**Six-wheeled unmanned load carrier**

**Who needs it and why**
- Field crews (defence, fire and rescue) carry stores over ground that trucks can't cross. They want a remotely driven, battery-powered, six-wheeled carrier that walks ahead of or behind them.

**Load and performance**
- Payload 800 kg of loose and boxed gear, lashed down in the open
- 30 km/h on a track; 18 kW of drive power
- Climb 70%, hold there without power, and cross 45% side slopes
- All six wheels on the ground with any one of them on a 250 mm block
- 300 mm clear under the hull; ford 250 mm of water
- 10 km laden on dirt tracks per charge
- Anyone beside it, or the operator, can stop it: within 15 m from full speed

**Size and mass**
- At most 2.75 m long, 2.0 m wide and 1.3 m high, to fit the crews' trailers
- At most 800 kg empty

**Must fit**
- The crews' spare wheels: 21 x 7-10, 530 mm across, four M10 x 1.25 studs on a 110 mm circle
- Their 72 V chargers
- Trailer straps and crane hooks

**Use and service**
- Outdoors all year: rain, mud, stones, brush
- Operator sees ahead and astern
- Two people change a battery with hand tools and no hoist

**Volume and cost**
- 50 a year
- Works cost at most €60,000 each; tooling at most €15,000 in all

**Maker**
- A special-vehicle builder with general cutting, forming, welding, machining, painting and assembly. Regular suppliers offer castings, forgings, mouldings, gears, heat treatment, plating, electronics and vehicle components.

The designer's answer:

**Six wheels on the ground**

I budget 600 kg for the empty vehicle, but adding up the pieces gives nearer 690 kg. I therefore size with 1,490 kg laden: 14.6 kN, or 2.44 kN a wheel. The wheel I specify, in the crews' size, is rated 600 kg at 30 km/h, so its tyre isn't the limit. Keeping all six down is.

A rigid frame lifts wheels on a 250 mm block. Springs soft enough to give 250 mm within a wheel's own load have a rate of 2,440/250 = 9.8 N/mm, and then the payload's 1.31 kN a wheel sinks the hull by 134 mm. I choose a rocker-bogie, which has no springs. On each side a rocker carries the front wheel at one end and a two-wheeled bogie at the other.

The rocker pivot lies 970 mm behind the front axle and 480 mm ahead of the bogie pivot, so a load over it gives each tyre a sixth. With a middle wheel on the block, the bogie tilts asin(250/900) = 16° and the rocker 5° the other way. That makes 21°, and the bogie's stops stand at 25°.

The bogie pivot must be low. At 380 mm above ground a bogie tips only when traction reaches 450/380 = 1.18 of its load. At the rocker pivot's height of 605 mm the figure would be 0.74, less than a grip of 0.8.

Something must hold the hull level between the rockers. Bevel gears in the hull would crowd the middle bay and have to carry 3 kN m. Instead, a crank on each rocker hub drives a link to a cross bar on the deck. With 400 kg in each basket each link carries about 6 kN at rest; I size for 18 kN. The bar's two 8 mm plates see 194 MPa at the worst lightening hole (18 kN × 240 mm over 22,300 mm³), in S355. At ±20° of rocker swing the bar turns about 8°.

**Turning and climbing**

Swivelling legs would need four actuators, bearings and more cable. I steer by wheel speed. With the load even, a grip of 0.8 limits what a turn on the spot can ask to 0.8 × 2,440 × 0.265 = 517 N m a wheel. The price is scrubbed turf and tyre wear.

30 km/h on a 265 mm radius is 300 rpm, and 313 rpm if a laden tyre rolls on 254 mm. A 3 kW motor with a top speed of 7,600 rpm gives that through about 24:1; with 7,300 rpm it would end at 28.8 km/h. On the 70% slope, with the laden centre about 0.8 m up, I estimate 4.2 kN on each rear wheel, which asks 4,200 × 0.7 × 0.265 = 780 N m.

A hub motor would have to find that inside the rim's 214 mm well, nearly half under water at the ford. I put the motor above the beam, at 764 mm, and run a 530 chain down inside the leg. The leg is 140 x 70 x 4 box. A 21-tooth sprocket with its chain is 122 mm across in the 132 mm inside; 23 teeth would leave 0.2 mm a side. So 21:13 follows a 15:1 right-angle gearbox, 24.2:1 in all. The motor's 40 N m peak gives 872 N m at the wheel at 90% efficiency, and its rated 12 N m gives 262.

At 600 N m the gearbox's sprocket pulls 600/0.0332 = 18 kN. The gearbox takes 20 kN and the chain breaks at 45 kN. That factor of 2.5 is thin. The chain is sealed, and adjustable as the gearmotor slides 17 mm up on a slotted plate, but neither adds strength. The 40 N m spring brake gives 970 N m at the wheel and holds the slope unpowered. It sits on the motor, though: if a rear chain snaps there, the other five wheels can't hold the carrier at a grip of 0.8. A stronger chain, and a leg that takes it, must be chosen before release.

The axle turns in two 30207 tapered rollers in a bolted cartridge. The wheel hub sits on a keyed taper, so it draws off for service.

**Rockers that twist**

A sideways slide twists the arms, so every rocker is a closed box from end to end: arm, diagonal, a beam inboard of the middle leg, and a drop to the bogie pivot. Each pivot is a hollow 42CrMo4 shaft with two 32012 tapered rollers. If a whole side slides at a grip of 0.8, the rocker shaft's shoulder sees 6.3 kN m, or 318 MPa on the 60/30 mm section, before the notch; the shoulder's radius isn't in the model yet and must be worked out. The harder loaded bearing takes about 71 kN, against a catalogue static rating near 120 kN. Bars in polyurethane sleeves stop both pivots both ways, so the differential is spared those blows.

A cross tube carries both rocker shafts through the hull. The 3 mm sides can't take a side slope's load across their plane, so a web leads it from the tube into the belly.

**Hull, batteries and load**

18 kW at 72 V is 250 A, and one 60 Ah pack gives 200 A at its peak. I fit two, 33 kg each with two handles, in deep boxes at bow and stern. The shallow bay between them holds the switchgear. At a drag of 8% of the weight and 80% efficiency, 10 km takes 4.1 kWh of the 8.6.

The gear lies in two perforated aluminium baskets, screwed on steel bearers. They come off to open the hatches, which costs time at a battery change.

**Making fifty**

€15,000 of tooling rules out dies for cast legs or moulded covers. Legs and beams are sawn S355 box, milled where they need openings. Plates, trays, hull and pods are laser-cut, folded where needed, and welded. Pivots and axles are turned and ground. One drive serves all six wheels, so its pieces run at 300 a year. Motors, gearboxes, chains, bearings, controllers and switchgear are bought. Hull, rockers, bogies, pods and baskets are powder coated after welding, with seats and threads masked.

**Cables and stopping**

Each wheel has one 20 mm trunk with power, signals and Ethernet, plugged at both ends. It hangs in one loop between hull and rocker or bogie and is clipped beyond that. Lamps and cameras sit on the four corner pods.

Two stop buttons on the stern, one on each side of the rear basket, one at the bow and a radio stop open a two-channel relay. Whoever stands in the carrier's path would have to reach a metre past its nose for the nearest of the others, so the bow's button hangs on a folded plate under the front basket's nose, 740 mm up, and faces forward. The controllers brake at once; 2.5 s later the relay cuts power and the spring brakes close.

**Putting it together**

Shafts are shrunk into their tubes, and each pivot hub is bored in its beam or post, before the frames are welded up and coated. The large sprocket goes up through the leg's open foot in the loop of its chain, the gearmotor is set in above, and the axle cartridge is bolted in. Then the jack screw tensions the chain, and a screwed sole or shoe closes the foot. Rockers slide on the hull, bogies on the rockers, and locknuts set the preload. Wheels and baskets come last.

**Against the brief**

- Payload: met for the tyres I specify. With 400 kg in each basket a front wheel carries 3.2 kN, about 320 kg of its 600; a rear one takes 4.2 kN on the 70% slope. The crews' spares must be checked for that. Equal tyre loads need about 155 kg in front and 645 kg behind. The frame's fatigue life is to be tested. So are lashings, which have rings and slotted plates in front but only rails and wall slots behind.
- Speed: to be tested. It's 31.3 km/h on the unloaded radius. A laden tyre rolls a little shorter, and gives 30 km/h down to a rolling radius of 254 mm. The makers of motor and gearbox have still to confirm the 7,600 rpm that I specify.
- Drive power: met at the motors, 6 × 3 kW. The packs' maker has to confirm the 250 A, plus losses, for longer than a peak.
- 70% climb: to be tested. On firm ground the rear wheels ask 36 of the motor's 40 N m, and the 8% drag of a dirt track takes the rest. How long the motors can hold that is open too, until their maker gives an overload time. Holding unpowered: missed. The brakes' 970 N m a wheel is enough on paper, but only as long as no rear chain snaps. A stronger chain, its sprockets and a leg that takes them have to be worked out; the model still has the 530 chain and the leg sized for it.
- 45% side slope: met at rest; 0.45 × 0.8 m is 0.36 m, inside the half track of 0.775 m. Driving across it is to be tested.
- 250 mm block: met, 21° of 25°.
- Clearance: met under the hull itself, 374 mm at its drain screws. Beside it the rockers' rear ends reach down to 283 mm and the legs to 160 mm, and these will catch stones first; whether the legs' 3 mm soles and shoes stand that is to be tested.
- Ford, rain, mud and brush: the lowest open vent is at 304 mm; the seals are to be tested, and so are the trunks' hanging loops and the lead of the bow's stop button, which brush can catch. Brush can also press that button, which has no guard, and stop the carrier; it needs a collar.
- Range: to be tested.
- Stop: to be tested, and without margin: I estimate 15 m from 31.3 km/h. A steady 0.4 g would give 9.6 m, or 11.5 m with a delay of 0.22 s, but at full speed it returns 51 kW, or 41 kW at 80% efficiency, and six controllers feeding back 50 A at 72 V take 21.6 kW. So braking begins at 0.21 g and reaches 0.4 g only below 17 km/h. That alone takes 13 m. The delays of radio, relay and controllers must be added up; if they pass 0.22 s, the spring brakes have to close sooner. There are buttons at the bow, at the stern and on each side.
- Size: met, 2.46 x 1.76 x 1.14 m of 2.75 x 2.0 x 1.3.
- Empty mass: met at about 690 kg of 800, though over my own 600 kg budget.
- Wheels: size and studs match, four M10 x 1.25 on 110 mm. The spares' offset, and their centre bore over the hub's 63.8 mm pilot, are still to be measured. Chargers: the voltage fits; the socket is to be matched to their plugs. Straps and hooks: shackles go in four eyes with 28 mm holes; a lift with the baskets on is to be tested.
- View ahead and astern: met, four cameras, two facing each way.
- Battery change: two people can lift 33 kg, but the baskets must be emptied and taken off first; to be tried.
- Works cost and tooling: not costed, which must be done before release. Box section, flat blanks, one common drive and fixed legs serve it.

design.py (build123d, millimetres) builds the pieces and their assembly, and ends with product, the parts list, where each made piece names the folder of its shop programs. Its other words: bodies: what moves as one, the first standing still; joins: how the copies of a body hold; joints: a tree, each at 0 in the pose drawn; stops: copies that meet at the end of a range; loops: pins that close a linkage; couples: gears, screws, belts and cables; rolls: how it runs on the floor; cables: drawn only; order: each copy with the way it comes from, and how far; show: about six seconds of the product at work; along: threaded on before the wire is fixed; carries: the load of its use; yearly: how many are made in a year; spec: the ratings, loads, sizes and flows of such a product; drives: what moves each axis; tools: tool points with their payload. Part 1 of 5:

FILE: design.py
"""Six-wheeled load carrier on a rocker-bogie, steered by wheel speed. The nose points to -x, the left side is -y."""

import math
from collections import namedtuple
from itertools import combinations

from build123d import *


# ---------------------------------------------------------------- axes
FRONT_X, MIDDLE_X, REAR_X = -1000, 0, 900
WHEEL_Y, AXLE_Z = 775, 265
ROCKER_X, PIVOT_Z = -30, 605  # with the load over the rocker pivot all six tyres carry alike
BOGIE_X, BOGIE_Z = 450, 380  # so low that no wheel lifts in a skid turn, or when all of them lock at a grip of 0.8
ROCKER_SWING, BOGIE_SWING = 20, 25
BAR_X, LINK_Y, LINK_Z = 230, 400, 770  # differential

CLEAR = {3: 3.4, 4: 4.5, 5: 5.5, 6: 6.6, 8: 9, 10: 11, 12: 13.5, 16: 17.5}
PITCH = {3: 0.5, 4: 0.7, 5: 0.8, 6: 1, 8: 1.25, 10: 1.5, 12: 1.75, 16: 2}
TIGHT = 0.02  # interference of bearing seats and keys
RIVET_BUSH = {4: (7, 9.5, 3.8), 5: (8.5, 11, 4.4), 6: (10, 12.5, 5.7)}  # threads in sheet: hole, body and its height
BLIND_NUT, NUT_HEAD = {5: (7, 10), 6: (9, 13)}, 1.5  # blind rivet nuts: hole and head, and the height of the head
SEAM, FIT_UP = 0.25, 0.2  # half the gap of a welded corner, and the play of pieces that are welded into each other
EDGE_BREAK = 0.3  # on all cut edges of sheet and plate: what isn't tumbled is brushed as a flat blank, before brake, weld and coat. The break isn't drawn


def sin(a):
    return math.sin(math.radians(a))


def cos(a):
    return math.cos(math.radians(a))


def tan(a):
    return math.tan(math.radians(a))


def four(x, y):
    return [(-x, -y), (x, -y), (x, y), (-x, y)]


def ring(d, count, start=45):
    return [(d / 2 * cos(start + k * 360 / count), d / 2 * sin(start + k * 360 / count)) for k in range(count)]


# ---------------------------------------------------------------- wheel: 21 x 7 - 10, four M10 x 1.25 studs on 110
TYRE_R, TYRE_W, TREAD_DEPTH, TREAD_PITCHES = 265, 186, 11, 28
BEAD_R, BEAD_W, FLANGE_R, RIM_W = 127, 148, 143, 168
DISC_Y, DISC_T, RIM_PILOT = 784, 4, 64
STUDS, STUD_D = ring(110, 4), 10.5

# ---------------------------------------------------------------- legs and beams: cold-formed box sections (across, deep, wall)
LEG_Y, LEG_BOX = 590, (70, 140, 4)
LEG_TOP, LEG_FOOT, FRONT_LEG_FOOT, SOLE_T = 874, 163, 200, 3
SHOE_FLAT, SHOE_DEPTH = 70, 35
SOLE_TAB, SOLE_SCREW_Z = (54, 27), 16  # soles and shoes come off, and open the foot of the chain case
BEAM_BOX, GUSSET_BOX, GUSSET_RISE, GUSSET_ANGLE = (60, 100, 3), (60, 120, 3), 156, 37
LEG_OUT, LEG_IN, LEG_HALF = LEG_Y + LEG_BOX[0] / 2, LEG_Y - LEG_BOX[0] / 2, LEG_BOX[1] / 2
TRAY_Z = PIVOT_Z + BEAM_BOX[1] / 2
CAP_D, CAP_T, CAP_HOLE, CAP_SCREWS = 48, 2, 24, ring(36, 4)
# A rocker is one closed box from end to end: arm, diagonal, a beam that passes inside the middle leg, and a drop to the bogie's pivot
ARM_BOX, ARM_END_X, DIAGONAL_ANGLE = (60, 100, 4), -700, 30
ROCKER_Y, ROCKER_BOX, DROP_ANGLE, DROP_PAST = 465, (70, 140, 4), 38, 66
NOSE_T, KNEE_T, END_T, PLATE_RIM = 10, 6, 4, 3  # plates at the beam's nose and knee, and on open ends
DIAGONAL_L, DROP_L = (LEG_Y - ROCKER_Y) / sin(DIAGONAL_ANGLE), (PIVOT_Z - BOGIE_Z) / sin(DROP_ANGLE)
NOSE_X, KNEE_X = ARM_END_X + DIAGONAL_L * cos(DIAGONAL_ANGLE), BOGIE_X - DROP_L * cos(DROP_ANGLE)
KNEE_BACK = KNEE_T / 2 / cos(DROP_ANGLE / 2)
POST_FOOT = BOGIE_Z - 72  # a post of leg section stands between the two beams of a bogie, and holds its hub
DRAIN_D, ARM_DRAIN_X = 6, -712  # closed sections breathe while they are welded and stoved

# ---------------------------------------------------------------- wheel drive: motor, 15:1 gearbox, 530 chain 13:21
CHAIN_PITCH, ROLLER_D, CHAIN_Y, TOOTH_W = 15.875, 10.16, 606, 8.7
SMALL_TEETH, LARGE_TEETH, GEAR_RATIO, DRIVE_Z = 13, 21, 15, 764
SLACKEN, TAKE_UP = 3, 17  # the gearmotor's way down and up: enough for 2.7% of wear in the chain
PAD_T = 15
PAD_OUT = LEG_OUT + PAD_T
HUB_PAD, HUB_PILOT, HUB_SCREWS = 112, 80, ring(112, 4)
SLOT_X, SLOT_END = 40, 73
PLATE_SCREWS = [(s * SLOT_X, z) for z in (-SLOT_END - SLACKEN, SLOT_END + TAKE_UP) for s in (-1, 1)]
GEAR_PAD, GEAR_WINDOW, WINDOW_UP = (108, 192), 78, (TAKE_UP - SLACKEN) / 2
MOTOR_PLATE, PLATE_T = (120, 200), 8
JACK_LUG, JACK_Z, JACK_NOTCH, JACK_FLOOR, JACK_L = (20, 14, 10), 88, 24, 78, 40  # a screw in the plate's lug stands in a notch of the pad
GEAR_SIZE, GEAR_PILOT, GEAR_NECK, GEAR_SCREWS = 120, 80, 80, ring(130, 4)
GEAR_Y = PAD_OUT + PLATE_T
MOTOR_Y = GEAR_Y + GEAR_SIZE / 2
MOTOR_L, MOTOR_FLANGE, MOTOR_PILOT, MOTOR_SHAFT, MOTOR_SCREWS = 160, 12, 95, 24, ring(145, 4)
BRAKE_L, ENCODER_L = 48, 26
AXLE_BEARING = (35, 72, 18.25, 17, 15)  # 30207: bore, outside, width over all, cone, cup
INNER_CONE_Y, OUTER_CONE_Y, AXLE_SEAL_Y, SEAL_D, HOUSING_END = 628, 718, 721, 45, 730
SPLINE_MODULE, SPLINE_ANGLE, AXLE_SPLINE, GEAR_SPLINE = 1.5, 20, (35, 21), (32, 19)  # JIS D 2001: diameter and teeth
SPLINE_TIP, SPLINE_ROOT = 0.3, 3.6  # a shaft's tips and roots lie so much under that diameter
AXLE_IN, SPLINE_END = 581, 614
AXLE_NECKS = [(31.2, SPLINE_END, INNER_CONE_Y + 1, 3), (34.4, OUTER_CONE_Y - 3, OUTER_CONE_Y, 1)]  # run-outs for hob and grinding wheel: diameter, from, to, radius
TAPER_Y, TAPER_D, TAPER, AXLE_OUT, HUB_Y, HUB_END = 732, 42, 1 / 10, 786, 735, 790  # DIN 1449; drawn tight with 80 kN, the taper alone holds 1150 N m
KEY, KEY_Y, KEY_FLOOR, KEY_PLAY = (10, 8, 40), 759, 15.5, 0.3  # DIN 6885
END_SCREW, END_DEPTH, HUB_SCREW, HUB_DEPTH, WASHER_T = 12, 24, 16, 30, 8
SPROCKET_WASHER, HUB_WASHER = 45, 62
HOUSING_FLANGE, HUB_FLANGE = 12, 12
CONTROL_X, CONTROL_Y, CONTROL_SIZE, CONTROL_FEET = 228, 604, (136, 40, 110), 76
TRAY_STUD = (5, 15)  # the controller stands over the beam, on self-clinching studs whose heads lie flush


def taper_d(y):
    return TAPER_D - (y - TAPER_Y) * TAPER


# Turned outlines as (diameter, from, to) along the axle.
AXLE_STEPS = [(AXLE_SPLINE[0] - SPLINE_TIP, AXLE_IN, INNER_CONE_Y + 1), (AXLE_BEARING[0] + TIGHT, INNER_CONE_Y + 1, OUTER_CONE_Y), (SEAL_D, OUTER_CONE_Y, TAPER_Y)]
AXLE_TAPER = [(TAPER_D / 2, TAPER_Y), (taper_d(AXLE_OUT - 1) / 2, AXLE_OUT - 1), (taper_d(AXLE_OUT - 1) / 2 - 1, AXLE_OUT)]
HOUSING_STEPS = [(HUB_PILOT - 0.1, INNER_CONE_Y, PAD_OUT), (136, PAD_OUT, PAD_OUT + HOUSING_FLANGE), (88, PAD_OUT + HOUSING_FLANGE, HOUSING_END)]
CUP_YS = (INNER_CONE_Y + AXLE_BEARING[2], OUTER_CONE_Y - AXLE_BEARING[2])
HOUSING_BORE = [(AXLE_BEARING[1] - 3 * TIGHT, INNER_CONE_Y, CUP_YS[0]), (63, *CUP_YS), (AXLE_BEARING[1] - 3 * TIGHT, CUP_YS[1], HOUSING_END)]
SLEEVE_YS = (INNER_CONE_Y + AXLE_BEARING[3], OUTER_CONE_Y - AXLE_BEARING[3])
SLEEVE_STEPS, SLEEVE_BORE = [(43, *SLEEVE_YS)], [(AXLE_BEARING[0] + 0.2, *SLEEVE_YS)]
HUB_STEPS = [(64, HUB_Y, DISC_Y - HUB_FLANGE), (138, DISC_Y - HUB_FLANGE, DISC_Y), (RIM_PILOT - 0.2, DISC_Y, HUB_END)]
HUB_TAPER = [(taper_d(HUB_Y + 1) / 2 + 1, HUB_Y), (taper_d(HUB_Y + 1) / 2, HUB_Y + 1), (taper_d(HUB_END) / 2, HUB_END)]

# ---------------------------------------------------------------- rocker and bogie pivots, measured from the shaft's shoulder
PIVOT_BEARING = (60, 95, 23, 23, 17.5)  # 32012
ROCKER_SHOULDER, BOGIE_SHOULDER, PIVOT_SPAN = 392, 535, 93
PIVOT_HUB_D, PIVOT_SEAL_D, PIVOT_BORE, PIVOT_END, HUB_BACK, HUB_FRONT = 112, 70, 30, 106, -14, 118
SHANK_BORE, SHANK_TIGHT, SHANK_END, COLLAR = 71, 0.06, -134, (78, -24, -18)  # each shank is shrunk into its tube up to the collar, and pinned
CROSS_PIN, PIN_AT, WIRE_HOLE, WIRE_Y, WIRE_UP = (8, 80), -116, 12, 230, 9
PIVOT_THREAD, PIVOT_RELIEF = (60, 2), (57, 88, 92)  # locknut KM12
CONE_SEAT = PIVOT_BEARING[0] - 0.02  # g6: the cones slide on by hand, and follow the locknut
PIVOT_STEPS = [(SHANK_BORE + SHANK_TIGHT, SHANK_END, COLLAR[1]), COLLAR, (PIVOT_SEAL_D, COLLAR[2], 0), (CONE_SEAT, 0, PIVOT_RELIEF[1]), (PIVOT_THREAD[0], PIVOT_RELIEF[1], PIVOT_END)]
PIVOT_HUB_STEPS = [(PIVOT_HUB_D, HUB_BACK, HUB_FRONT)]
PIVOT_CUPS = (PIVOT_BEARING[2], PIVOT_SPAN - PIVOT_BEARING[2])
PIVOT_SEAT = PIVOT_BEARING[1] - 2 * TIGHT
PIVOT_HUB_BORE = [(PIVOT_SEAT, HUB_BACK, HUB_FRONT)]
CIRCLIP_T, GROOVE_D, GROOVE_W = 3, 98.5, 3.15  # DIN 472; each cup stops on a circlip, so that one boring pass makes both seats
GROOVE_ZS = (PIVOT_CUPS[0], PIVOT_CUPS[1] - GROOVE_W)
PIVOT_CAP_SCREWS, PIVOT_CAP_THREAD = ring(104, 3, 90), 8
PIVOT_CAP_STEPS = [(PIVOT_SEAT - 0.16, HUB_FRONT - 8, HUB_FRONT), (PIVOT_HUB_D, HUB_FRONT, HUB_FRONT + 4)]
MAGNET_D, MAGNET_H, SENSOR_L, SLEEVE_L = 6, 3, 24, 24
CROSS_TUBE, CROSS_HALF, SHANK_DEPTH = (85, 7.5), ROCKER_SHOULDER + COLLAR[1], COLLAR[1] - SHANK_END + 2
BOGIE_SLEEVE_STEPS, BOGIE_SLEEVE_BORE = [(CROSS_TUBE[0], SHANK_END, COLLAR[1])], [(SHANK_BORE, SHANK_END, COLLAR[1])]
# The stops bear the laden vehicle with one wheel in the air. Each rocker is stopped both ways, so that the differential is spared that load.
STOP_D, BUFFER_D, BUFFER_L, STOP_BAR_WALL = 50, 66, 56, 6
STOP_AHEAD, STRIKER_D, STRIKER_AHEAD = 197, 35, 380
STOP_ABOVE = (ROCKER_BOX[1] / 2 + BUFFER_D / 2 + STOP_AHEAD * sin(ROCKER_SWING)) / cos(ROCKER_SWING)
# A pin in the bogie's post swings between the rocker's drop and a horn that stands on it.
STOP_REACH = (ROCKER_BOX[1] + BUFFER_D) / 2 / cos(DROP_ANGLE + BOGIE_SWING)
HORN_BOX, HORN_L = (60, 80, 4), 175
HORN_AT = (HORN_BOX[1] + BUFFER_D) / 2 - STOP_REACH * sin(DROP_ANGLE - BOGIE_SWING)
STOP_PIN_YS, STRIKER_STEPS = (434, LEG_OUT + 4), [(STRIKER_D, 358, 504)]
STRIKER_ANGLE = ROCKER_SWING + 2 * math.degrees(math.asin((STRIKER_D + BUFFER_D) / 4 / STRIKER_AHEAD))
STOP_BARS = {"Upper stop bar": (ROCKER_X - STOP_AHEAD, PIVOT_Z + STOP_ABOVE, 490),  # x, z, half length
             "Lower stop bar": (ROCKER_X - STRIKER_AHEAD * cos(STRIKER_ANGLE), PIVOT_Z - STRIKER_AHEAD * sin(STRIKER_ANGLE), 420)}

# ---------------------------------------------------------------- differential
# It is sized for 18 kN in each link: three times what 400 kg in each basket ask at rest.
FORK_T, FORK_GAP, FORK_TIP, LINK_BOLT = 8, 21, 22, 16  # rod ends M16, ISO 12240-4; each fork is welded on a spacer as wide as the ball
CRANK_FOOT, BAR_WAIST, LINK_HOLE = 42, 65, 16.1
BAR_HOLES = [(50, 95), (42, 160), (34, 220), (26, 275)]  # diameter, and distance from the post
ROD_END_L, LINK_SET = 66, 44
LINK_L, LINK_AF, LINK_THREAD = BAR_X - ROCKER_X - 2 * LINK_SET, 24, 32
BUSH, BAR_HUB_D, BAR_HUB_HALF = (40, 46, 20, 52, 3), 62, 27  # bush: bore, outside, length, flange, its thickness
POST_D, POST_SHOULDER = 50, LINK_Z - BAR_HUB_HALF - BUSH[4]
POST_TOP = LINK_Z + BAR_HUB_HALF + BUSH[4] + 0.3

# ---------------------------------------------------------------- hull
HULL_HALF, SIDE_T, SKIN_T, DECK_T, SIDE_LIP = 350, 3, 2, 3, 4
FLOOR_Z, BELLY_Z, DECK_Z = 385, 515, 705
FOOT_X, BROW_X, BULKHEAD_X = 780, 820, 330  # the stern is as the bow
INSIDE = HULL_HALF - SIDE_T
HATCH, HATCH_XS, LID, LID_T, GASKET_T = (360, 560), (-560, 0, 560), (400, 600), 3, 6
LID_SCREWS = four(190, 290) + four(190, 97) + [(0, -290), (0, 290)]
LID_NUT, LID_NUT_HEAD, LID_GAP = 7, 10, 4  # the lid bears on the heads of closed nuts, and squeezes its foam by a third
EYE, EYE_T, EYE_HOLE = (60, 140), 8, 28  # to lift, lash and tow; the rear ones stand further out than the stern's switches
EYES = [(-600, 740, 90), (850, 650, 0)]  # x, z, and the way each points
BILGE_X, DRAIN_WASHER = 755, (6, 12, 2)  # under each box a bush, welded all round, takes a drain screw on a sealing washer
TUBE_WEB_L, TUBE_WEB_R = 150, 19  # the web under the cross tube, and the hollow in each of its ends
WAY_Y, WAY_Z, WAY_D = 305, 630, 54  # cable ways in the bulkheads
BEARER_BOX, BEARER_XS, BEARER_Y, RIVET_NUT = (40, 40, 3), (-790, -337, -270, 338), 170, 13
BEARER_KNEE_L, BEARER_KNEE_R = 260, 35  # a knee under each end of the last bearer, and the hollow in its free end
RAIL, RAIL_Y = (380, 30, 10), 256
BATTERY, BATTERY_FEET, BATTERY_FOOT, BATTERY_X = (320, 480, 200), four(110, RAIL_Y), 7, 560
BATTERY_RAIL_L = 260
PANEL_Z, BUTTON_Y, BUTTON_D, INLET_Y, INLET_D, INLET_SCREWS = 650, 230, 22, 90, 52, [(-34, 0), (34, 0)]  # on the stern
AERIAL_X, AERIAL_YS, AERIAL_Z, AERIAL_THREAD = 785, (-160, 0, 160), 1030, (10, 1)  # their tips look over the rear basket
MAST_BOX, MAST_Y, YARD, YARD_T = (20, 20, 2), 130, (36, 360), 3
AERIAL_WAYS, SIDE_STOP_WAYS = [(AERIAL_X, y) for y in (-160, 100, 160)], [(-180, -320), (-180, 320)]  # leads through the deck
GLAND_THREAD, GLAND_BORE, GLAND_AF, GLAND_SHANK, GLAND_NUT_H = (12, 1.5), 6.5, 15, 8, 3  # each passes a cable gland, EN 62444
VENT_AT, VENT_HEAD = (-260, 0), (16, 6)  # the sealed hull breathes through a membrane
DECK_WAYS = [*AERIAL_WAYS, *SIDE_STOP_WAYS, VENT_AT]
SIDE_STOP, SIDE_STOP_AT, SIDE_STOP_FEET = (68, 68, 52), (-240, 196), [(-24, 0), (24, 0)]  # on each wall of the rear basket
BOW_STOP_PLATE, BOW_STOP_AT, BOW_WAY = (76, 50, 84), (120, 44), -240  # the same box at the bow. Its plate: width, foot and face; its bend's place up the basket's nose, and the box's middle below that; its lead's way through the bow plate
POST_STEPS = [(POST_D, BELLY_Z + SKIN_T, POST_SHOULDER), (BUSH[0] - 0.15, POST_SHOULDER, POST_TOP)]
BAR_HUB_STEPS, BAR_HUB_BORE = [(BAR_HUB_D, -BAR_HUB_HALF, BAR_HUB_HALF)], [(BUSH[1], -BAR_HUB_HALF, BAR_HUB_HALF)]

# ---------------------------------------------------------------- trunks: one cable for each wheel, with the same angled plug at both ends
TRUNK_D, SOCKET_XS, SOCKET_Z, SOCKET_THREAD = 20, (-130, 70, 120), 668, (32, 1.5)
SOCKET_FLANGE, SOCKET_BACK, PLUG_THREAD, PLUG_NOSE = 5, 20, (26, 1), 12
ELBOW_D, ELBOW_RISE, ELBOW_ARM, ELBOW_DIP = 28, 30, 55, 45
SUPPLY_AT, TAIL_NOTCH = (45, 20), (34, 46)  # the socket in the controller's side, and the way out of the pod
CLIP_W, CLIP_T, CLIP_RISE, CLIP_TAB = 15, 3, 13, 23
ROCKER_CLIP, BOGIE_CLIP_Y, TRUNK_APART = (-450, 648), 470, 18

# ---------------------------------------------------------------- switchgear and controls in the middle bay
SHELF_T, SHELF_W = 4, 546
SHELF_Z = BELLY_Z + SKIN_T + RAIL[2] + SHELF_T
POWER_X, POWER_L, POWER_SCREWS = 97, 158, four(55, RAIL_Y)
LOGIC_X, LOGIC_L, LOGIC_SCREWS = -126, 100, four(30, RAIL_Y)
# Each unit: its place on its shelf, its size, and how far its two M5 feet stand from its middle along x.
POWER_UNITS = {"Fuse box": ((0, 0), (116, 110, 155), 67), "Contactor": ((0, 118), (58, 58, 56), 38), "Precharge resistor": ((0, 170), (70, 24, 24), 44), "Main fuse": ((0, 215), (116, 36, 32), 67),
               "Brake relay": ((0, -102), (70, 30, 32), 44), "Converter": ((0, -185), (116, 120, 44), 67)}
LOGIC_UNITS = {"Radio": ((0, -195), (64, 80, 30), 41), "Network switch": ((0, -125), (64, 48, 26), 41), "Safety relay": ((0, 66), (64, 50, 36), 41), "Stop receiver": ((0, 125), (64, 60, 28), 41),
               "Navigation unit": ((0, 205), (64, 60, 26), 41)}
BOARD, BOARD_T, BOARD_Y, BOARD_HOLES, STANDOFF_D, STANDOFF_L = (90, 130), 1.6, -30, four(40, 60), 4.2, 12
BOARD_PLUGS = {"supply": (20, -56), "radio": (-2, -56), "left stop": (-22, -56), "left angle": (36, -40), "drives": (36, -18), "contactor": (36, 16), "precharge": (36, 30), "right angle": (36, 44),
               "navigation": (22, 56), "stop receiver": (0, 56), "right stop": (-22, 56), "rear battery": (-36, -38), "front battery": (-36, -22),
               "left side stop": (-36, 22), "right side stop": (-36, 42), "bow stop": (-36, 0), "pilot": (36, -1), "safety relay": (-12, 31), "brake relay": (2, 22)}

# ---------------------------------------------------------------- fenders
FENDER_Y, FENDER_W, FENDER_L, FENDER_T, SKIRT = 755, 250, 440, 3, 38
LIP, LIP_ANGLE, FLAP, FLAP_ANGLE = 50, 35, 182, 56
FENDER_AHEAD = {FRONT_X: 100, MIDDLE_X: 175, REAR_X: 250}  # where each fender's flat begins, ahead of its axle
FENDER_SCREWS = [(x, y) for x in (75, 275) for y in (665, 760)]

# ---------------------------------------------------------------- pods: x from the axle toward the pod's tail, z from the tray's underside
POD_Y, POD_HALF, POD_T, POD_FOOT, POD_KNEE, POD_LEAN = 654, 132, 2, 1, 98, 10
CORNER_POD = [(-80, POD_FOOT), (-80, POD_KNEE), (-148, 276), (-136, 290), (342, 250), (342, POD_FOOT)]
MIDDLE_POD = [(-115, POD_FOOT), (-115, 250), (330, 238), (330, POD_FOOT)]
POD_BROW, TRAY_T, TRAY_RIM, RIM_BACK, POD_SCREW_Z, KEY_NOTCH = 5, 2, 28, 15, 18, 16
TRAY_HALF = POD_HALF - POD_T - NUT_HEAD  # the cheeks touch only the heads of the tray's nuts
# A fan on each inboard cheek blows over controller and motor; air and rain leave through the tray
FAN, FAN_AT, FAN_SCREWS, GRILLE_D, GRILLE_SLOT, GRILLE_PITCH = (120, 25), (230, 70), four(52.5, 52.5), 114, 7, 11
OUTLET, OUTLET_Y, OUTLET_XS = (44, 24), 547, (118, 176, 234, 292)
CORNER_SCREWS, MIDDLE_SCREWS = (-25, 227), (-62, 220)
LAMP_Z, LAMP, LAMP_FEET, LENS_PITCH = 200, (134, 40, 34), 45, 30
CAMERA_Z, CAMERA, CAMERA_FEET = 52, (58, 56, 34), 19
FACE_PLATE, FACE_Z, FACE_WINDOW, FACE_SCREWS = (250, 88), 49, (70, 40), four(116, 34)

# ---------------------------------------------------------------- baskets
BASKET_T, RAIL_D, RAIL_WALL, RAIL_BEND = 3, 22, 2, 55
FRONT_BASKET, BASKET_TILT = (-728, 0, 1060), 8  # the middle of its rim; it lies nose down
BASKET_HALF, BASKET_FLOOR = 350, (380, 227, -301)
BASKET_RIM = [(150, 0), (436, -34), (505, -122)]
WALL_SLOTS, SLOT_W, SLOT_LEAN, SLOT_FOOT = [(178 + 60 * k, -50 - 8 * k) for k in range(5)], 30, 28, -116
MESH_D, MESH_PITCH, MESH_ROW = 15, 30, 21
STRAP, STRAP_X, STRAP_RIVETS = (24, 104), 132, (-30, 0, 30)
BATTEN, BATTEN_Y, REAR_BATTEN_X = (740, 20, 25), 85, 100  # two stiffen each floor
RING_X, RING_Y, RING_SCREWS = -208, 205, [(-12, 0), (12, 0)]  # a lashing ring in each front corner of the floor
REAR_Z, REAR_HALF, REAR_FLOOR, REAR_CREASE = 835, 376, (-285, 560, 255), 155  # its floor and far side
REAR_RIM = [(-350, 243), (96, 296), (645, 257)]
REAR_SLOTS = [(72, 74), (212, 52), (365, 76), (500, 36), (-70, 74), (-190, 52)]
WING_FOOT, WING_Y, WING_LEAN, WING_RIM = 10, 370, 24, [(122, 20), (140, 138), (530, 226)]
WING_WEBS, WEB_CLIP = {"Front wing web": (165, 118), "Rear wing web": (500, 196)}, 8  # the end walls of each pocket: x, and z at the wing
TIE_AT, TIE_SCREW, TIE_HOLE = (-305, 220), (8, 45), 10  # each wall of the rear basket is bolted to the front basket at its open end
TIE_SPACER_D, TIE_WASHER = 20, (8.4, 16, 1.6)  # ISO 7089


# ================================================================ features
def lathe_line(steps, bore=False, chamfer=0.8):
    """The (r, z) line of a stepped outside or bore, with a lead-in chamfer on every corner that stands out."""
    way, line = (1 if bore else -1), []
    for k, (d, z0, z1) in enumerate(steps):
        r = d / 2
        before, after = ((steps[j][0] / 2 - r) * way if 0 <= j < len(steps) else math.inf for j in (k - 1, k + 1))
        line += [(r + way * chamfer, z0), (r, z0 + chamfer)] if before > chamfer else [(r, z0)]
        line += [(r, z1 - chamfer), (r + way * chamfer, z1)] if after > chamfer else [(r, z1)]
    return line


def section(*points):
    """A closed (r, z) outline, to be revolved about z."""
    with BuildSketch(Plane.XZ) as sketch:
        Polygon(*points, align=None)
    return sketch.sketch


def stepped(steps, bore=None, chamfer=0.8):
    """The section of a turned piece."""
    inner = lathe_line(bore, True, chamfer) if bore else [(0, steps[0][1]), (0, steps[-1][2])]
    return section(*lathe_line(steps, False, chamfer), *inner[::-1])


def box_section(plane, across, deep, wall):
    with BuildSketch(plane) as sketch:
        RectangleRounded(across, deep, 2 * wall)
        RectangleRounded(across - 2 * wall, deep - 2 * wall, wall, mode=Mode.SUBTRACT)
    return sketch.sketch


def circles(plane, d, places=((0, 0),)):
    with BuildSketch(plane) as sketch:
        with Locations(*places):
            Circle(d / 2)
    return sketch.sketch


def cut_end(x, mitre=0, bevel=0):
    """A saw cut through the x axis, turned about z (mitre) and about y (bevel)."""
    return Plane((x, 0, 0), z_dir=(1, -tan(mitre), -tan(bevel)))


def sawn_box(size, start, end):
    """Box section along x between two saw cuts, each (x, mitre, bevel)."""
    with BuildPart() as tube:
        extrude(box_section(Plane.YZ.offset(start[0] - size[1]), *size), end[0] - start[0] + 2 * size[1])
        split(bisect_by=cut_end(*start), keep=Keep.TOP)
        split(bisect_by=cut_end(*end), keep=Keep.BOTTOM)
    return tube.part


def spline_shift(d, teeth):
    return (d - (teeth + 0.4) * SPLINE_MODULE) / 2


def spline(plane, d, teeth, hub=False):
    """The section of a splined shaft, or of the bore that slides on it."""
    pitch, shift = teeth * SPLINE_MODULE / 2, spline_shift(d, teeth)
    root, tip = (d / 2 - SPLINE_MODULE, d / 2) if hub else ((d - SPLINE_ROOT) / 2, (d - SPLINE_TIP) / 2)
    half = math.pi * SPLINE_MODULE / 4 + shift * tan(SPLINE_ANGLE) + TIGHT * hub

    def involute(r):
        angle = math.acos(pitch * cos(SPLINE_ANGLE) / r)
        return math.tan(angle) - angle

    def at(r, turn, side=0):
        angle = turn + side * math.degrees(half / pitch + involute(pitch) - involute(r))
        return r * cos(angle), r * sin(angle)

    with BuildSketch(plane) as sketch:
        with BuildLine():
            for turn in ((k + 0.5) * 360 / teeth for k in range(teeth)):
                for side in (-1, 1):
                    ThreePointArc(*[at(r, turn, side) for r in (root, (root + tip) / 2, tip)])
                ThreePointArc(*[at(tip, turn, side) for side in (-1, 0, 1)])
                ThreePointArc(at(root, turn, 1), at(root, turn + 180 / teeth), at(root, turn + 360 / teeth, -1))
        make_face()
    return sketch.sketch


def mesh(rows, reach):
    """Staggered perforation: rows are heights on the panel, and reach(height) gives the span (from, to) that is pierced."""
    places = []
    for k, v in enumerate(rows):
        start, end = reach(v)
        places += [(u, v) for i in range(-30, 31) if start <= (u := (i + k % 2 / 2) * MESH_PITCH) <= end]
    return places


def folded(t, inward, base, *flanges):
    """Folded sheet with an inner radius of t. Panels are drawn to sharp corners on the outer skin, and a flange is
    (its parent's number, corners). Panels that meet without a bend are held back for a weld, whose bead is left out"""
    panels = [[Vector(*p) for p in corners] for corners in (base, *(f[1] for f in flanges))]

    def normal(panel):
        return sum(((a - panel[0]).cross(b - panel[0]) for a, b in zip(panel[1:], panel[2:])), Vector()).normalized()

    def into(panel, root, line):
        way = sum(panel, Vector()) / len(panel) - root
        return (way - line * way.dot(line)).normalized()

    def trimmed(panel, root, way, back):
        depths, kept = [(p - root).dot(way) - back for p in panel], []
        for p, q, a, b in zip(panel, panel[1:] + panel[:1], depths, depths[1:] + depths[:1]):
            kept += [p] * (a >= 0) + ([p + (q - p) * (a / (a - b))] if a * b < 0 else [])
        return kept

    normals = [normal(panels[0]) * math.copysign(1, normal(panels[0]).dot(Vector(inward)))]
    flats, bends = list(panels), []
    for k, (parent, _) in enumerate(flanges, 1):
        up = normals[parent]
        line = up.cross(normal(panels[k])).normalized()
        root = min(panels[k], key=lambda p: abs((p - panels[parent][0]).dot(up)))
        a, b = into(panels[parent], root, line), into(panels[k], root, line)
        angle, rises = (-a).get_angle(b), b.dot(up) > 0
        normals.append(up * cos(angle) + a * sin(angle) * (1 if rises else -1))
        back = (2 * t if rises else t) * tan(angle / 2)
        flats[parent], flats[k] = trimmed(flats[parent], root, a, back), trimmed(flats[k], root, b, back)
        bends.append((parent, k, root, a, b, back, angle, 2 * t if rises else -t))
    for i, j in combinations(range(len(panels)), 2):
        shared = [p for p in panels[i] if any((p - q).length < 1e-4 for q in panels[j])]
        if len(shared) == 2 and flanges[j - 1][0] != i:
            line, back = (shared[1] - shared[0]).normalized(), t * tan(normals[i].get_angle(normals[j]) / 2) + SEAM
            for k in (i, j):
                flats[k] = trimmed(flats[k], shared[0], into(panels[k], shared[0], line), back)
    solids = [Solid.extrude(Face(Wire.make_polygon(flat)), n * t) for flat, n in zip(flats, normals)]
    for parent, k, root, a, b, back, angle, centre in bends:
        line, up, start = b.cross(a).normalized(), normals[parent], root + a * back
        spans = [[(p - root).dot(line) for p in flats[i] if abs((p - root).dot(way) - back) < 1e-4] for i, way in ((parent, a), (k, b))]
        p, q = start + line * max(map(min, spans)), start + line * min(map(max, spans))
        solids.append(Solid.revolve(Face(Wire.make_polygon([p, q, q + up * t, p + up * t])), angle, Axis(start + up * centre, line)))
    return solids[0].fuse(*solids[1:]).clean()


def bent_tube(points):
    """End section and centre line of a basket rail."""
    with BuildLine() as path:
        FilletPolyline(*points, radius=RAIL_BEND)
    with BuildSketch(Plane(points[0], z_dir=Vector(points[1]) - Vector(points[0]))) as end:
        Circle(RAIL_D / 2)
        Circle(RAIL_D / 2 - RAIL_WALL, mode=Mode.SUBTRACT)
    return end.sketch, path.wire()


def under_rail(points):
    """The edge of a wall that a rail through these (x, z) points is welded on: its offset, with each bend cut by a chord."""
    gap, edge = RAIL_D / 2 + 0.1, []
    ways = [(Vector(b) - Vector(a)).normalized() for a, b in zip(points, points[1:])]
    for k, way in enumerate(ways):
        down = Vector(way.Y, -way.X) * gap
        first, last = (RAIL_BEND * tan(way.get_angle(ways[j]) / 2) if 0 <= j < len(ways) else 0 for j in (k - 1, k + 1))
        edge += [Vector(points[k]) + way * first + down, Vector(points[k + 1]) - way * last + down]
    return [(p.X, p.Y) for p in edge]


def toward_rail(foot, rail):
    """Where an end panel that rises from foot ends, a root gap short of its rail, in (x, z)."""
    way = (Vector(rail) - Vector(foot)).normalized()
    top = Vector(rail) - way * (RAIL_D / 2 + 1.2) + Vector(way.Y, -way.X) * BASKET_T / 2
    return top.X, top.Y


# ================================================================ hull
def bearer_place(x):
    """The middle of a bearer's top face, under its basket's floor."""
    if x > REAR_FLOOR[0]:
        return Location((x, 0, REAR_Z))
    z = FRONT_BASKET[2] + BASKET_FLOOR[2] / cos(BASKET_TILT) + (x - FRONT_BASKET[0]) * tan(BASKET_TILT)
    return Location((x, 0, z), (0, -BASKET_TILT, 0))


def make_hull_side():
    """Drawn in (x, z). Its ears carry the bearers and the upper stop bar"""
    top, low, ear = DECK_Z + SIDE_LIP, FLOOR_Z - SIDE_LIP, REAR_Z + SIDE_LIP
    brow, foot, arch = BROW_X + SIDE_LIP, FOOT_X + SIDE_LIP, BULKHEAD_X - SIDE_LIP
    first, second, _, last = BEARER_XS
    with BuildPart() as side:
        with BuildSketch() as outline:
            Polygon((-foot, low), (-arch, low), (-arch, BELLY_Z - SIDE_LIP), (arch, BELLY_Z - SIDE_LIP), (arch, low), (foot, low), (brow, top),
                    (last + 26, top), (last + 26, ear), (last - 26, ear), (last - 26, top),
                    (ROCKER_X - 110, top), (ROCKER_X - STOP_AHEAD + 30, ear), (second - 28, ear), (second - 90, top),
                    (first + 60, top), (first + 28, top + 48), (-brow, top + 40), (-brow, top), align=None)
            fillet([v for v in outline.vertices() if abs(v.X + brow) > 1 or v.Y != top], 5)
            with Locations((ROCKER_X, PIVOT_Z)):
                Circle(CROSS_TUBE[0] / 2 + FIT_UP, mode=Mode.SUBTRACT)
            with Locations(*[(x, z) for x, z, _ in STOP_BARS.values()]):
                Circle(STOP_D / 2 + FIT_UP, mode=Mode.SUBTRACT)
            with Locations(*[(x, SOCKET_Z) for x in SOCKET_XS]):
                Circle(SOCKET_THREAD[0] / 2 + 0.2, mode=Mode.SUBTRACT)
        extrude(amount=SIDE_T)
    return side.part


END_WAY = Vector(BROW_X - FOOT_X, 0, DECK_Z - FLOOR_Z).normalized()
END_FACE = Plane(Vector(FOOT_X, 0, FLOOR_Z) + END_WAY * ((PANEL_Z - FLOOR_Z) / END_WAY.Z), x_dir=(0, 1, 0), z_dir=Vector(0, 1, 0).cross(END_WAY))
BOW_GLAND = Rot(0, 0, 180) * END_FACE.location * Pos(BOW_WAY, 0, 0)


def make_hull_end(stern):
    """End face, floor and bulkhead of one battery box."""
    top = DECK_Z - DECK_T
    brow = Vector(FOOT_X, 0, FLOOR_Z) + END_WAY * ((top - FLOOR_Z - SKIN_T * END_WAY.X) / END_WAY.Z)

    def strip(a, b):
        return [(a[0], -INSIDE, a[1]), (b[0], -INSIDE, b[1]), (b[0], INSIDE, b[1]), (a[0], INSIDE, a[1])]

    with BuildPart() as end:
        add(folded(SKIN_T, (0, 0, 1), strip((BULKHEAD_X, FLOOR_Z), (FOOT_X, FLOOR_Z)),
                   (0, strip((FOOT_X, FLOOR_Z), (brow.X, brow.Z))), (0, strip((BULKHEAD_X, FLOOR_Z), (BULKHEAD_X, top)))))
        extrude(circles(Plane.YZ.offset(BULKHEAD_X), WAY_D, [(-WAY_Y, WAY_Z), (WAY_Y, WAY_Z)]), SKIN_T, mode=Mode.SUBTRACT)
        extrude(circles(Plane.XY.offset(FLOOR_Z), RIVET_BUSH[6][0], [(BILGE_X, 0)]), SKIN_T, mode=Mode.SUBTRACT)
        if stern:
            with BuildSketch(END_FACE):
                with Locations((-BUTTON_Y, 0), (BUTTON_Y, 0)):
                    Circle(BUTTON_D / 2 + 0.2)
                with Locations((-INLET_Y, 0), (INLET_Y, 0)):
                    Circle(INLET_D / 2 + 0.5)
                    with Locations(*INLET_SCREWS):
                        Circle(RIVET_BUSH[4][0] / 2)
            extrude(amount=-SKIN_T, mode=Mode.SUBTRACT)
        else:
            extrude(circles(END_FACE, GLAND_THREAD[0] + 0.4, [(BOW_WAY, 0)]), -SKIN_T, mode=Mode.SUBTRACT)
    return end.part


def make_bow_plate():
    return make_hull_end(False)


def make_stern_plate():
    return make_hull_end(True)


def make_belly_plate():
    with BuildPart() as plate:
        with BuildSketch():
            Rectangle(2 * BULKHEAD_X, 2 * INSIDE)
        extrude(amount=SKIN_T)
    return plate.part


def make_deck():
    with BuildPart() as deck:
        with BuildSketch():
            Rectangle(2 * BROW_X, 2 * INSIDE)
            with Locations(*[(x, 0) for x in HATCH_XS]):
                RectangleRounded(*HATCH, 10, mode=Mode.SUBTRACT)
                with Locations(*LID_SCREWS):
                    Circle(LID_NUT / 2, mode=Mode.SUBTRACT)
            with Locations((BAR_X, 0)):
                Circle(POST_D / 2 + FIT_UP, mode=Mode.SUBTRACT)
            with Locations(*DECK_WAYS):
                Circle(GLAND_THREAD[0] / 2 + 0.2, mode=Mode.SUBTRACT)
        extrude(amount=DECK_T)
    return deck.part


def make_eye_plate():
    """Laps on the hull's side; its origin is the middle of the eye"""
    width, length = EYE
    with BuildPart() as plate:
        with BuildSketch():
            with Locations(((width - length) / 2, 0)):
                SlotOverall(length, width)
            Circle(EYE_HOLE / 2, mode=Mode.SUBTRACT)
        extrude(amount=EYE_T)
    return plate.part


MAST_L = AERIAL_Z - YARD_T - DECK_Z


def make_mast():
    with BuildPart() as mast:
        extrude(box_section(Plane.XY, *MAST_BOX), MAST_L)
    return mast.part


def make_yard():
    """Joins the two masts, and carries the aerials"""
    with BuildPart() as yard:
        with BuildSketch():
            RectangleRounded(*YARD, 8)
            with Locations(*[(0, y) for y in AERIAL_YS]):
                Circle(AERIAL_THREAD[0] / 2 + 0.2, mode=Mode.SUBTRACT)
        extrude(amount=YARD_T)
    return yard.part


def make_lid():
    with BuildPart() as lid:
        with BuildSketch():
            RectangleRounded(*LID, 10)
            with Locations(*LID_SCREWS):
                Circle(CLEAR[5] / 2, mode=Mode.SUBTRACT)
        extrude(amount=LID_T)
    return lid.part


def make_lid_gasket():
    with BuildPart() as gasket:
        with BuildSketch():
            RectangleRounded(*LID, 10)
            RectangleRounded(*HATCH, 10, mode=Mode.SUBTRACT)
            with Locations(*LID_SCREWS):
                Circle(LID_NUT_HEAD / 2, mode=Mode.SUBTRACT)
        extrude(amount=GASKET_T)
    return gasket.part


CROSS_STEPS = [(CROSS_TUBE[0], -CROSS_HALF, CROSS_HALF)]
CROSS_BORE = [(SHANK_BORE, -CROSS_HALF, SHANK_DEPTH - CROSS_HALF), (CROSS_TUBE[0] - 2 * CROSS_TUBE[1], SHANK_DEPTH - CROSS_HALF, CROSS_HALF - SHANK_DEPTH), (SHANK_BORE, CROSS_HALF - SHANK_DEPTH, CROSS_HALF)]
CROSS_PINS, CROSS_HOLES = (-ROCKER_SHOULDER - PIN_AT, ROCKER_SHOULDER + PIN_AT), (-WIRE_Y, WIRE_Y)


def make_cross_tube():
    """Carries both rocker shafts through the hull"""
    with BuildPart() as tube:
        revolve(stepped(CROSS_STEPS, CROSS_BORE))
        extrude(circles(Plane.YZ, CROSS_PIN[0], [(0, z) for z in CROSS_PINS]), CROSS_TUBE[0], both=True, mode=Mode.SUBTRACT)
        extrude(circles(Plane.YZ, WIRE_HOLE, [(0, z) for z in CROSS_HOLES]), CROSS_TUBE[0], mode=Mode.SUBTRACT)
    return tube.part


def make_tube_web():
    """Leads side loads from the cross tube into the belly; its hollow ends ease the ends of its seams"""
    height = PIVOT_Z - CROSS_TUBE[0] / 2 - BELLY_Z - SKIN_T
    with BuildPart() as web:
        with BuildSketch():
            Rectangle(TUBE_WEB_L, height, align=(Align.CENTER, Align.MIN))
            with Locations(*[(s * TUBE_WEB_L / 2, height / 2) for s in (-1, 1)]):
                Circle(TUBE_WEB_R, mode=Mode.SUBTRACT)
        extrude(amount=SIDE_T)
    return web.part


def make_stop_tube(start, end):
    with BuildPart() as bar:
        with BuildSketch(Plane.XY.offset(start)):
            Circle(STOP_D / 2)
            Circle(STOP_D / 2 - STOP_BAR_WALL, mode=Mode.SUBTRACT)
        extrude(amount=end - start)
    return bar.part


def make_stop_bar(name):
    return make_stop_tube(-STOP_BARS[name][2], STOP_BARS[name][2])


def make_upper_stop_bar():
    return make_stop_bar("Upper stop bar")


def make_lower_stop_bar():
    return make_stop_bar("Lower stop bar")


def make_bearer_knee():
    """Braces the last bearer against side loads, and carries it past the basket's screw; its hollow end eases the ends of its seams"""
    height = REAR_Z - BEARER_BOX[1] - DECK_Z
    with BuildPart() as knee:
        with BuildSketch():
            Polygon((8, 0), (BEARER_KNEE_L, 0), (BEARER_KNEE_L, height), (8, height), (0, height - 8), (0, 8), align=None)
            with Locations((BEARER_KNEE_L, height / 2)):
                Circle(BEARER_KNEE_R, mode=Mode.SUBTRACT)
        extrude(amount=SIDE_T)
    return knee.part


def make_bearer():
    with BuildPart() as bearer:
        extrude(box_section(Plane.XZ, *BEARER_BOX), INSIDE, both=True)
        extrude(circles(Plane.XY, RIVET_NUT, [(0, -BEARER_Y), (0, BEARER_Y)]), BEARER_BOX[1], mode=Mode.SUBTRACT)
    return bearer.part


def make_rail(length, thread, xs):
    with BuildPart() as rail:
        with BuildSketch():
            RectangleRounded(length, RAIL[1], 4)
            with Locations(*[(x, 0) for x in xs]):
                Circle(thread / 2, mode=Mode.SUBTRACT)
        extrude(amount=RAIL[2])
    return rail.part


def make_battery_rail():
    return make_rail(BATTERY_RAIL_L, 8, {x for x, _ in BATTERY_FEET})


def make_shelf_rail():
    return make_rail(RAIL[0], 6, {POWER_X + x for x, _ in POWER_SCREWS} | {LOGIC_X + x for x, _ in LOGIC_SCREWS})


def make_shelf(length, screws, units, standoffs=()):
    with BuildPart() as shelf:
        with BuildSketch():
            RectangleRounded(length, SHELF_W, 6)
            with Locations(*screws):
                Circle(CLEAR[6] / 2, mode=Mode.SUBTRACT)
            with Locations(*[(x + s * feet, y) for (x, y), _, feet in units.values() for s in (-1, 1)]):
                Circle(RIVET_BUSH[5][0] / 2, mode=Mode.SUBTRACT)
            for x, y in standoffs:
                with Locations((x, y + BOARD_Y)):
                    Circle(STANDOFF_D / 2, mode=Mode.SUBTRACT)
        extrude(amount=SHELF_T)
    return shelf.part


def make_power_shelf():
    return make_shelf(POWER_L, POWER_SCREWS, POWER_UNITS)


def make_logic_shelf():
    return make_shelf(LOGIC_L, LOGIC_SCREWS, LOGIC_UNITS, BOARD_HOLES)


def make_vehicle_board():
    with BuildPart() as board:
        with BuildSketch():
            Rectangle(*BOARD)
            with Locations(*BOARD_HOLES):
                Circle(3.2 / 2, mode=Mode.SUBTRACT)
        extrude(amount=BOARD_T)
    return board.part


# ================================================================ pivots and differential
def make_pivot_shaft():
    d, z0, z1 = PIVOT_RELIEF
    with BuildPart() as shaft:
        revolve(stepped(PIVOT_STEPS, [(PIVOT_BORE, SHANK_END, PIVOT_END)]))
        revolve(section((d / 2, z0), (d, z0), (d, z1), (d / 2, z1)), mode=Mode.SUBTRACT)
        extrude(circles(Plane.YZ, CROSS_PIN[0], [(0, PIN_AT)]), SHANK_BORE, both=True, mode=Mode.SUBTRACT)
    return shaft.part


def make_bogie_sleeve():
    """Carries the bogie's shaft through both webs of the rocker's drop."""
    with BuildPart() as sleeve:
        revolve(stepped(BOGIE_SLEEVE_STEPS, BOGIE_SLEEVE_BORE))
        extrude(circles(Plane.YZ, CROSS_PIN[0], [(0, PIN_AT)]), CROSS_TUBE[0], both=True, mode=Mode.SUBTRACT)
    return sleeve.part


def make_pivot_hub():
    with BuildPart() as hub:
        revolve(stepped(PIVOT_HUB_STEPS, PIVOT_HUB_BORE))
        for z in GROOVE_ZS:
            extrude(circles(Plane.XY.offset(z), GROOVE_D), GROOVE_W, mode=Mode.SUBTRACT)
        for x, y in PIVOT_CAP_SCREWS:
            revolve(Pos(x, y) * tapped_end(HUB_FRONT, -1, 4, PIVOT_CAP_THREAD), Axis((x, y, 0), (0, 0, 1)), mode=Mode.SUBTRACT)
    return hub.part


def make_pivot_cap():
    with BuildPart() as cap:
        revolve(stepped(PIVOT_CAP_STEPS))
        extrude(circles(Plane.XY.offset(PIVOT_CAP_STEPS[0][1]), MAGNET_D + 0.1), MAGNET_H, mode=Mode.SUBTRACT)
        extrude(circles(Plane.XY.offset(HUB_FRONT), CLEAR[4], PIVOT_CAP_SCREWS), PIVOT_CAP_STEPS[1][2] - HUB_FRONT, mode=Mode.SUBTRACT)
    return cap.part


def make_stop_horn():
    with BuildPart() as horn:
        extrude(box_section(Plane.XY, HORN_BOX[1], HORN_BOX[0], HORN_BOX[2]), HORN_L)
    return horn.part


def make_stop_pin():
    return make_stop_tube(*STOP_PIN_YS)


def make_striker():
    """Stands out of the rocker, and meets the lower stop bar."""
    with BuildPart() as striker:
        revolve(stepped(STRIKER_STEPS))
    return striker.part


def make_crank():
    """Sits on the rocker's hub; two of them make a fork."""
    arm, foot = LINK_Z - PIVOT_Z, math.sqrt((PIVOT_HUB_D / 2) ** 2 - CRANK_FOOT ** 2)
    with BuildPart() as crank:
        with BuildSketch() as outline:
            Polygon((-CRANK_FOOT, foot), (CRANK_FOOT, foot), (FORK_TIP, arm), (-FORK_TIP, arm), align=None)
            with Locations((0, arm)):
                Circle(FORK_TIP)
                Circle(LINK_HOLE / 2, mode=Mode.SUBTRACT)
            Circle(PIVOT_HUB_D / 2 + 0.1, mode=Mode.SUBTRACT)
            fillet(outline.vertices().group_by(Axis.Y)[0], 1.5)
        extrude(amount=FORK_T)
    return crank.part


def make_bar_plate():
    with BuildPart() as plate:
        with BuildSketch() as outline:
            Polygon((FORK_TIP, -LINK_Y), (BAR_WAIST, 0), (FORK_TIP, LINK_Y), (-FORK_TIP, LINK_Y), (-BAR_WAIST, 0), (-FORK_TIP, -LINK_Y), align=None)
            with Locations((0, -LINK_Y), (0, LINK_Y)):
                Circle(FORK_TIP)
                Circle(LINK_HOLE / 2, mode=Mode.SUBTRACT)
            Circle(BAR_HUB_D / 2 + FIT_UP, mode=Mode.SUBTRACT)
            for d, y in BAR_HOLES:
                with Locations((0, -y), (0, y)):
                    Circle(d / 2, mode=Mode.SUBTRACT)
        extrude(amount=FORK_T)
    return plate.part


def make_bar_hub():
    with BuildPart() as hub:
        revolve(stepped(BAR_HUB_STEPS, BAR_HUB_BORE))
    return hub.part


def tapped_end(z, way, thread=END_SCREW, depth=END_DEPTH):
    """The section of a blind thread in an end face, with its core hole drilled deeper."""
    core = round(thread - PITCH[thread] - 0.01, 1) / 2
    floor = depth + 3 * PITCH[thread]
    return section((0, z), (thread / 2, z), (thread / 2, z + way * depth), (core, z + way * depth), (core, z + way * floor), (0, z + way * (floor + core * tan(31))))


def make_bar_post():
    with BuildPart() as post:
        revolve(stepped(POST_STEPS))
        revolve(tapped_end(POST_TOP, -1, HUB_SCREW, HUB_DEPTH), mode=Mode.SUBTRACT)
    return post.part

def make_link():
    with BuildPart() as link:
        with BuildSketch():
            RegularPolygon(LINK_AF / 2, 6, major_radius=False)
        extrude(amount=LINK_L)
        for z, way in ((0, 1), (LINK_L, -1)):
            revolve(tapped_end(z, way, LINK_BOLT, LINK_THREAD), mode=Mode.SUBTRACT)
    return link.part


# ================================================================ rockers, bogies and legs
BEAM_CUTS = ((NOSE_X + NOSE_T, 0, 0), (KNEE_X - KNEE_BACK, 0, DROP_ANGLE / 2))
DROP_CUTS = ((KNEE_BACK - DROP_L, 0, -DROP_ANGLE / 2), (DROP_PAST, 0, 0))
DIAGONAL_CUTS = ((0, -DIAGONAL_ANGLE / 2, 0), (DIAGONAL_L, -DIAGONAL_ANGLE, 0))
CLIP_HOLE = (ROCKER_CLIP[0], ROCKER_CLIP[1] - CLIP_TAB - PIVOT_Z)
BOGIE_BEAM_L = REAR_X - BOGIE_X - 2 * LEG_HALF


def arm_cuts(side):
    return (FRONT_X + LEG_HALF, 0, 0), (ARM_END_X, side * DIAGONAL_ANGLE / 2, 0)


def make_rocker_beam(side):
    """Holds the rocker's hub"""
    across = ROCKER_BOX[0]
    with BuildPart() as beam:
        add(sawn_box(ROCKER_BOX, *BEAM_CUTS))
        extrude(circles(Plane.XZ, STRIKER_D + 2 * FIT_UP, [(ROCKER_X - STRIKER_AHEAD, 0)]), across, both=True, mode=Mode.SUBTRACT)
        extrude(circles(Plane.XZ, PIVOT_HUB_D + 2 * FIT_UP, [(ROCKER_X, 0)]), across, both=True, mode=Mode.SUBTRACT)
        extrude(circles(Plane.XZ, BLIND_NUT[6][0], [CLIP_HOLE]), side * across, mode=Mode.SUBTRACT)
    return beam.part


def make_left_rocker_beam():
    return make_rocker_beam(-1)


def make_right_rocker_beam():
    return make_rocker_beam(1)


def make_rocker_arm(side):
    """From the front leg back to the diagonal."""
    with BuildPart() as arm:
        add(sawn_box(ARM_BOX, *arm_cuts(side)))
        extrude(circles(Plane.XY, DRAIN_D, [(ARM_DRAIN_X, 0)]), -ARM_BOX[1], mode=Mode.SUBTRACT)
    return arm.part


def make_left_rocker_arm():
    return make_rocker_arm(-1)


def make_right_rocker_arm():
    return make_rocker_arm(1)


def make_rocker_diagonal():
    """Its webs meet the nose plate in line with the beam's"""
    return sawn_box(ARM_BOX, *DIAGONAL_CUTS)


def make_rocker_drop():
    """Its origin is on the bogie's axis"""
    with BuildPart() as drop:
        add(sawn_box(ROCKER_BOX, *DROP_CUTS))
        extrude(circles(Plane.XZ, CROSS_TUBE[0] + 2 * FIT_UP), ROCKER_BOX[0], both=True, mode=Mode.SUBTRACT)
    return drop.part


def make_box_plate(deep, rim, t, vent):
    """Stands across a box section, and keeps it square."""
    with BuildPart() as plate:
        with BuildSketch():
            RectangleRounded(deep + 2 * rim, ROCKER_BOX[0] + 2 * rim, 2 * ROCKER_BOX[2] + rim)
            Circle(vent / 2, mode=Mode.SUBTRACT)
        extrude(amount=t)
    return plate.part


def make_nose_plate():
    return make_box_plate(ROCKER_BOX[1], PLATE_RIM, NOSE_T, 2 * DRAIN_D)


def make_knee_plate():
    return make_box_plate(ROCKER_BOX[1] / cos(DROP_ANGLE / 2), PLATE_RIM, KNEE_T, 2 * DRAIN_D)


def make_end_plate():
    return make_box_plate(ROCKER_BOX[1], -ROCKER_BOX[2] / 2, END_T, DRAIN_D)


def make_bogie_beam():
    """From the post to one leg."""
    with BuildPart() as beam:
        extrude(box_section(Plane.YZ, *BEAM_BOX), BOGIE_BEAM_L)
        extrude(circles(Plane.XY, DRAIN_D, [(BOGIE_BEAM_L / 4, 0)]), -BEAM_BOX[1], mode=Mode.SUBTRACT)
    return beam.part


def upright_box(foot, top):
    """Leg section with y up and z outward."""
    with BuildPart() as tube:
        extrude(box_section(Plane((0, foot, 0), x_dir=(0, 0, 1), z_dir=(0, 1, 0)), *LEG_BOX), top - foot)
    return tube.part


def make_bogie_post():
    """Its origin is on the bogie's axis"""
    with BuildPart() as post:
        add(upright_box(POST_FOOT - BOGIE_Z, TRAY_Z - BOGIE_Z))
        with BuildSketch():
            Circle(PIVOT_HUB_D / 2 + FIT_UP)
            with Locations((0, STOP_REACH)):
                Circle(STOP_D / 2 + FIT_UP)
        extrude(amount=LEG_BOX[0], both=True, mode=Mode.SUBTRACT)
    return post.part


POST_CLIPS = [(s * (TRUNK_APART + CLIP_TAB), LEG_Y - BOGIE_CLIP_Y) for s in (-1, 1)]


def make_post_cap():
    """Closes the post; its tongue carries the two trunks inboard over the stop"""
    across, deep, wall = LEG_BOX
    (half, reach), edge = POST_CLIPS[1], 10
    with BuildPart() as cap:
        with BuildSketch() as outline:
            Polygon(*[(s * x, y) for s in (-1, 1) for x, y in [((deep - wall) / 2, (wall - across) / 2), ((deep - wall) / 2, across / 2), (half + edge, reach + edge)][::s]], align=None)
            fillet([v for v in outline.vertices() if v.Y != across / 2], 1.5 * wall)
            with Locations(*POST_CLIPS):
                Circle(BLIND_NUT[6][0] / 2, mode=Mode.SUBTRACT)
            with Locations((0, (across / 2 + reach) / 2)):
                SlotOverall(2 * half, 48, mode=Mode.SUBTRACT)
        extrude(amount=END_T)
    return cap.part


def make_leg(foot=LEG_FOOT):
    """The leg is the chain case too. Origin on the axle, y up, z outward."""
    across, deep, wall = LEG_BOX
    with BuildPart() as leg:
        add(upright_box(foot - AXLE_Z, LEG_TOP - AXLE_Z))
        with BuildSketch():
            Circle(HUB_PILOT / 2)
            with Locations((0, DRIVE_Z - AXLE_Z + WINDOW_UP)):
                SlotCenterToCenter(SLACKEN + TAKE_UP, GEAR_WINDOW, rotation=90)
        extrude(amount=across, mode=Mode.SUBTRACT)
        with BuildSketch():
            Circle(CAP_HOLE / 2)
            with Locations(*CAP_SCREWS):
                Circle(4 / 2)
        extrude(amount=-across, mode=Mode.SUBTRACT)
        extrude(circles(Plane.YZ, CLEAR[5], [(foot - AXLE_Z + SOLE_SCREW_Z, 0)]), deep, both=True, mode=Mode.SUBTRACT)
    return leg.part


def make_front_leg():
    return make_leg(FRONT_LEG_FOOT)


TAB_X = LEG_HALF - LEG_BOX[2] - FIT_UP


def sole_tab(s, root, foot):
    """Rises from root into the leg, whose foot lies at foot."""
    y, top = SOLE_TAB[0] / 2, foot + SOLE_TAB[1]
    return [(s * TAB_X, -y, root), (s * TAB_X, y, root), (s * TAB_X, y, top), (s * TAB_X, -y, top)]


def make_sole():
    with BuildPart() as sole:
        add(folded(SOLE_T, (0, 0, 1), [(u, v, 0) for u, v in four(TAB_X, LEG_BOX[0] / 2)], *[(0, sole_tab(s, 0, SOLE_T)) for s in (-1, 1)]))
        extrude(circles(Plane.YZ, RIVET_BUSH[5][0], [(0, SOLE_T + SOLE_SCREW_Z)]), LEG_HALF, both=True, mode=Mode.SUBTRACT)
    return sole.part


def make_shoe():
    """Closes the front leg, and slides over what it meets."""
    x, y, top = SHOE_FLAT / 2, LEG_BOX[0] / 2, TAB_X - SHOE_FLAT / 2
    with BuildPart() as shoe:
        add(folded(SOLE_T, (0, 0, 1), [(u, v, 0) for u, v in four(x, y)],
                   *[(0, [(s * x, -y, 0), (s * x, y, 0), (s * TAB_X, y, top), (s * TAB_X, -y, top)]) for s in (-1, 1)],
                   *[(0, [(-x, s * y, 0), (x, s * y, 0), (TAB_X, s * y, top), (TAB_X, s * y, SHOE_DEPTH), (-TAB_X, s * y, SHOE_DEPTH), (-TAB_X, s * y, top)]) for s in (-1, 1)],
                   *[(k, sole_tab(s, top, SHOE_DEPTH)) for k, s in ((1, -1), (2, 1))]))
        extrude(circles(Plane.YZ, RIVET_BUSH[5][0], [(0, SHOE_DEPTH + SOLE_SCREW_Z)]), LEG_HALF, both=True, mode=Mode.SUBTRACT)
    return shoe.part


GUSSET_AXIS = GUSSET_BOX[1] / 2 - GUSSET_RISE * cos(GUSSET_ANGLE)


def make_gusset():
    """A wedge of box section; its origin is the corner between leg and beam."""
    low = -2 * GUSSET_RISE
    with BuildPart() as gusset:
        extrude(box_section(Plane.YZ.shift_origin((0, 0, GUSSET_AXIS)), *GUSSET_BOX), low, both=True)
        with BuildSketch(Plane.XZ):
            Polygon((0, 0), (low * tan(GUSSET_ANGLE), low), (-low / tan(GUSSET_ANGLE), low), align=None)
        extrude(amount=GUSSET_BOX[0], both=True, mode=Mode.INTERSECT)
    return gusset.part


def make_hub_pad():
    with BuildPart() as pad:
        with BuildSketch():
            RectangleRounded(HUB_PAD, HUB_PAD, 12)
            Circle(HUB_PILOT / 2, mode=Mode.SUBTRACT)
            with Locations(*HUB_SCREWS):
                Circle(12 / 2, mode=Mode.SUBTRACT)
        extrude(amount=PAD_T)
    return pad.part
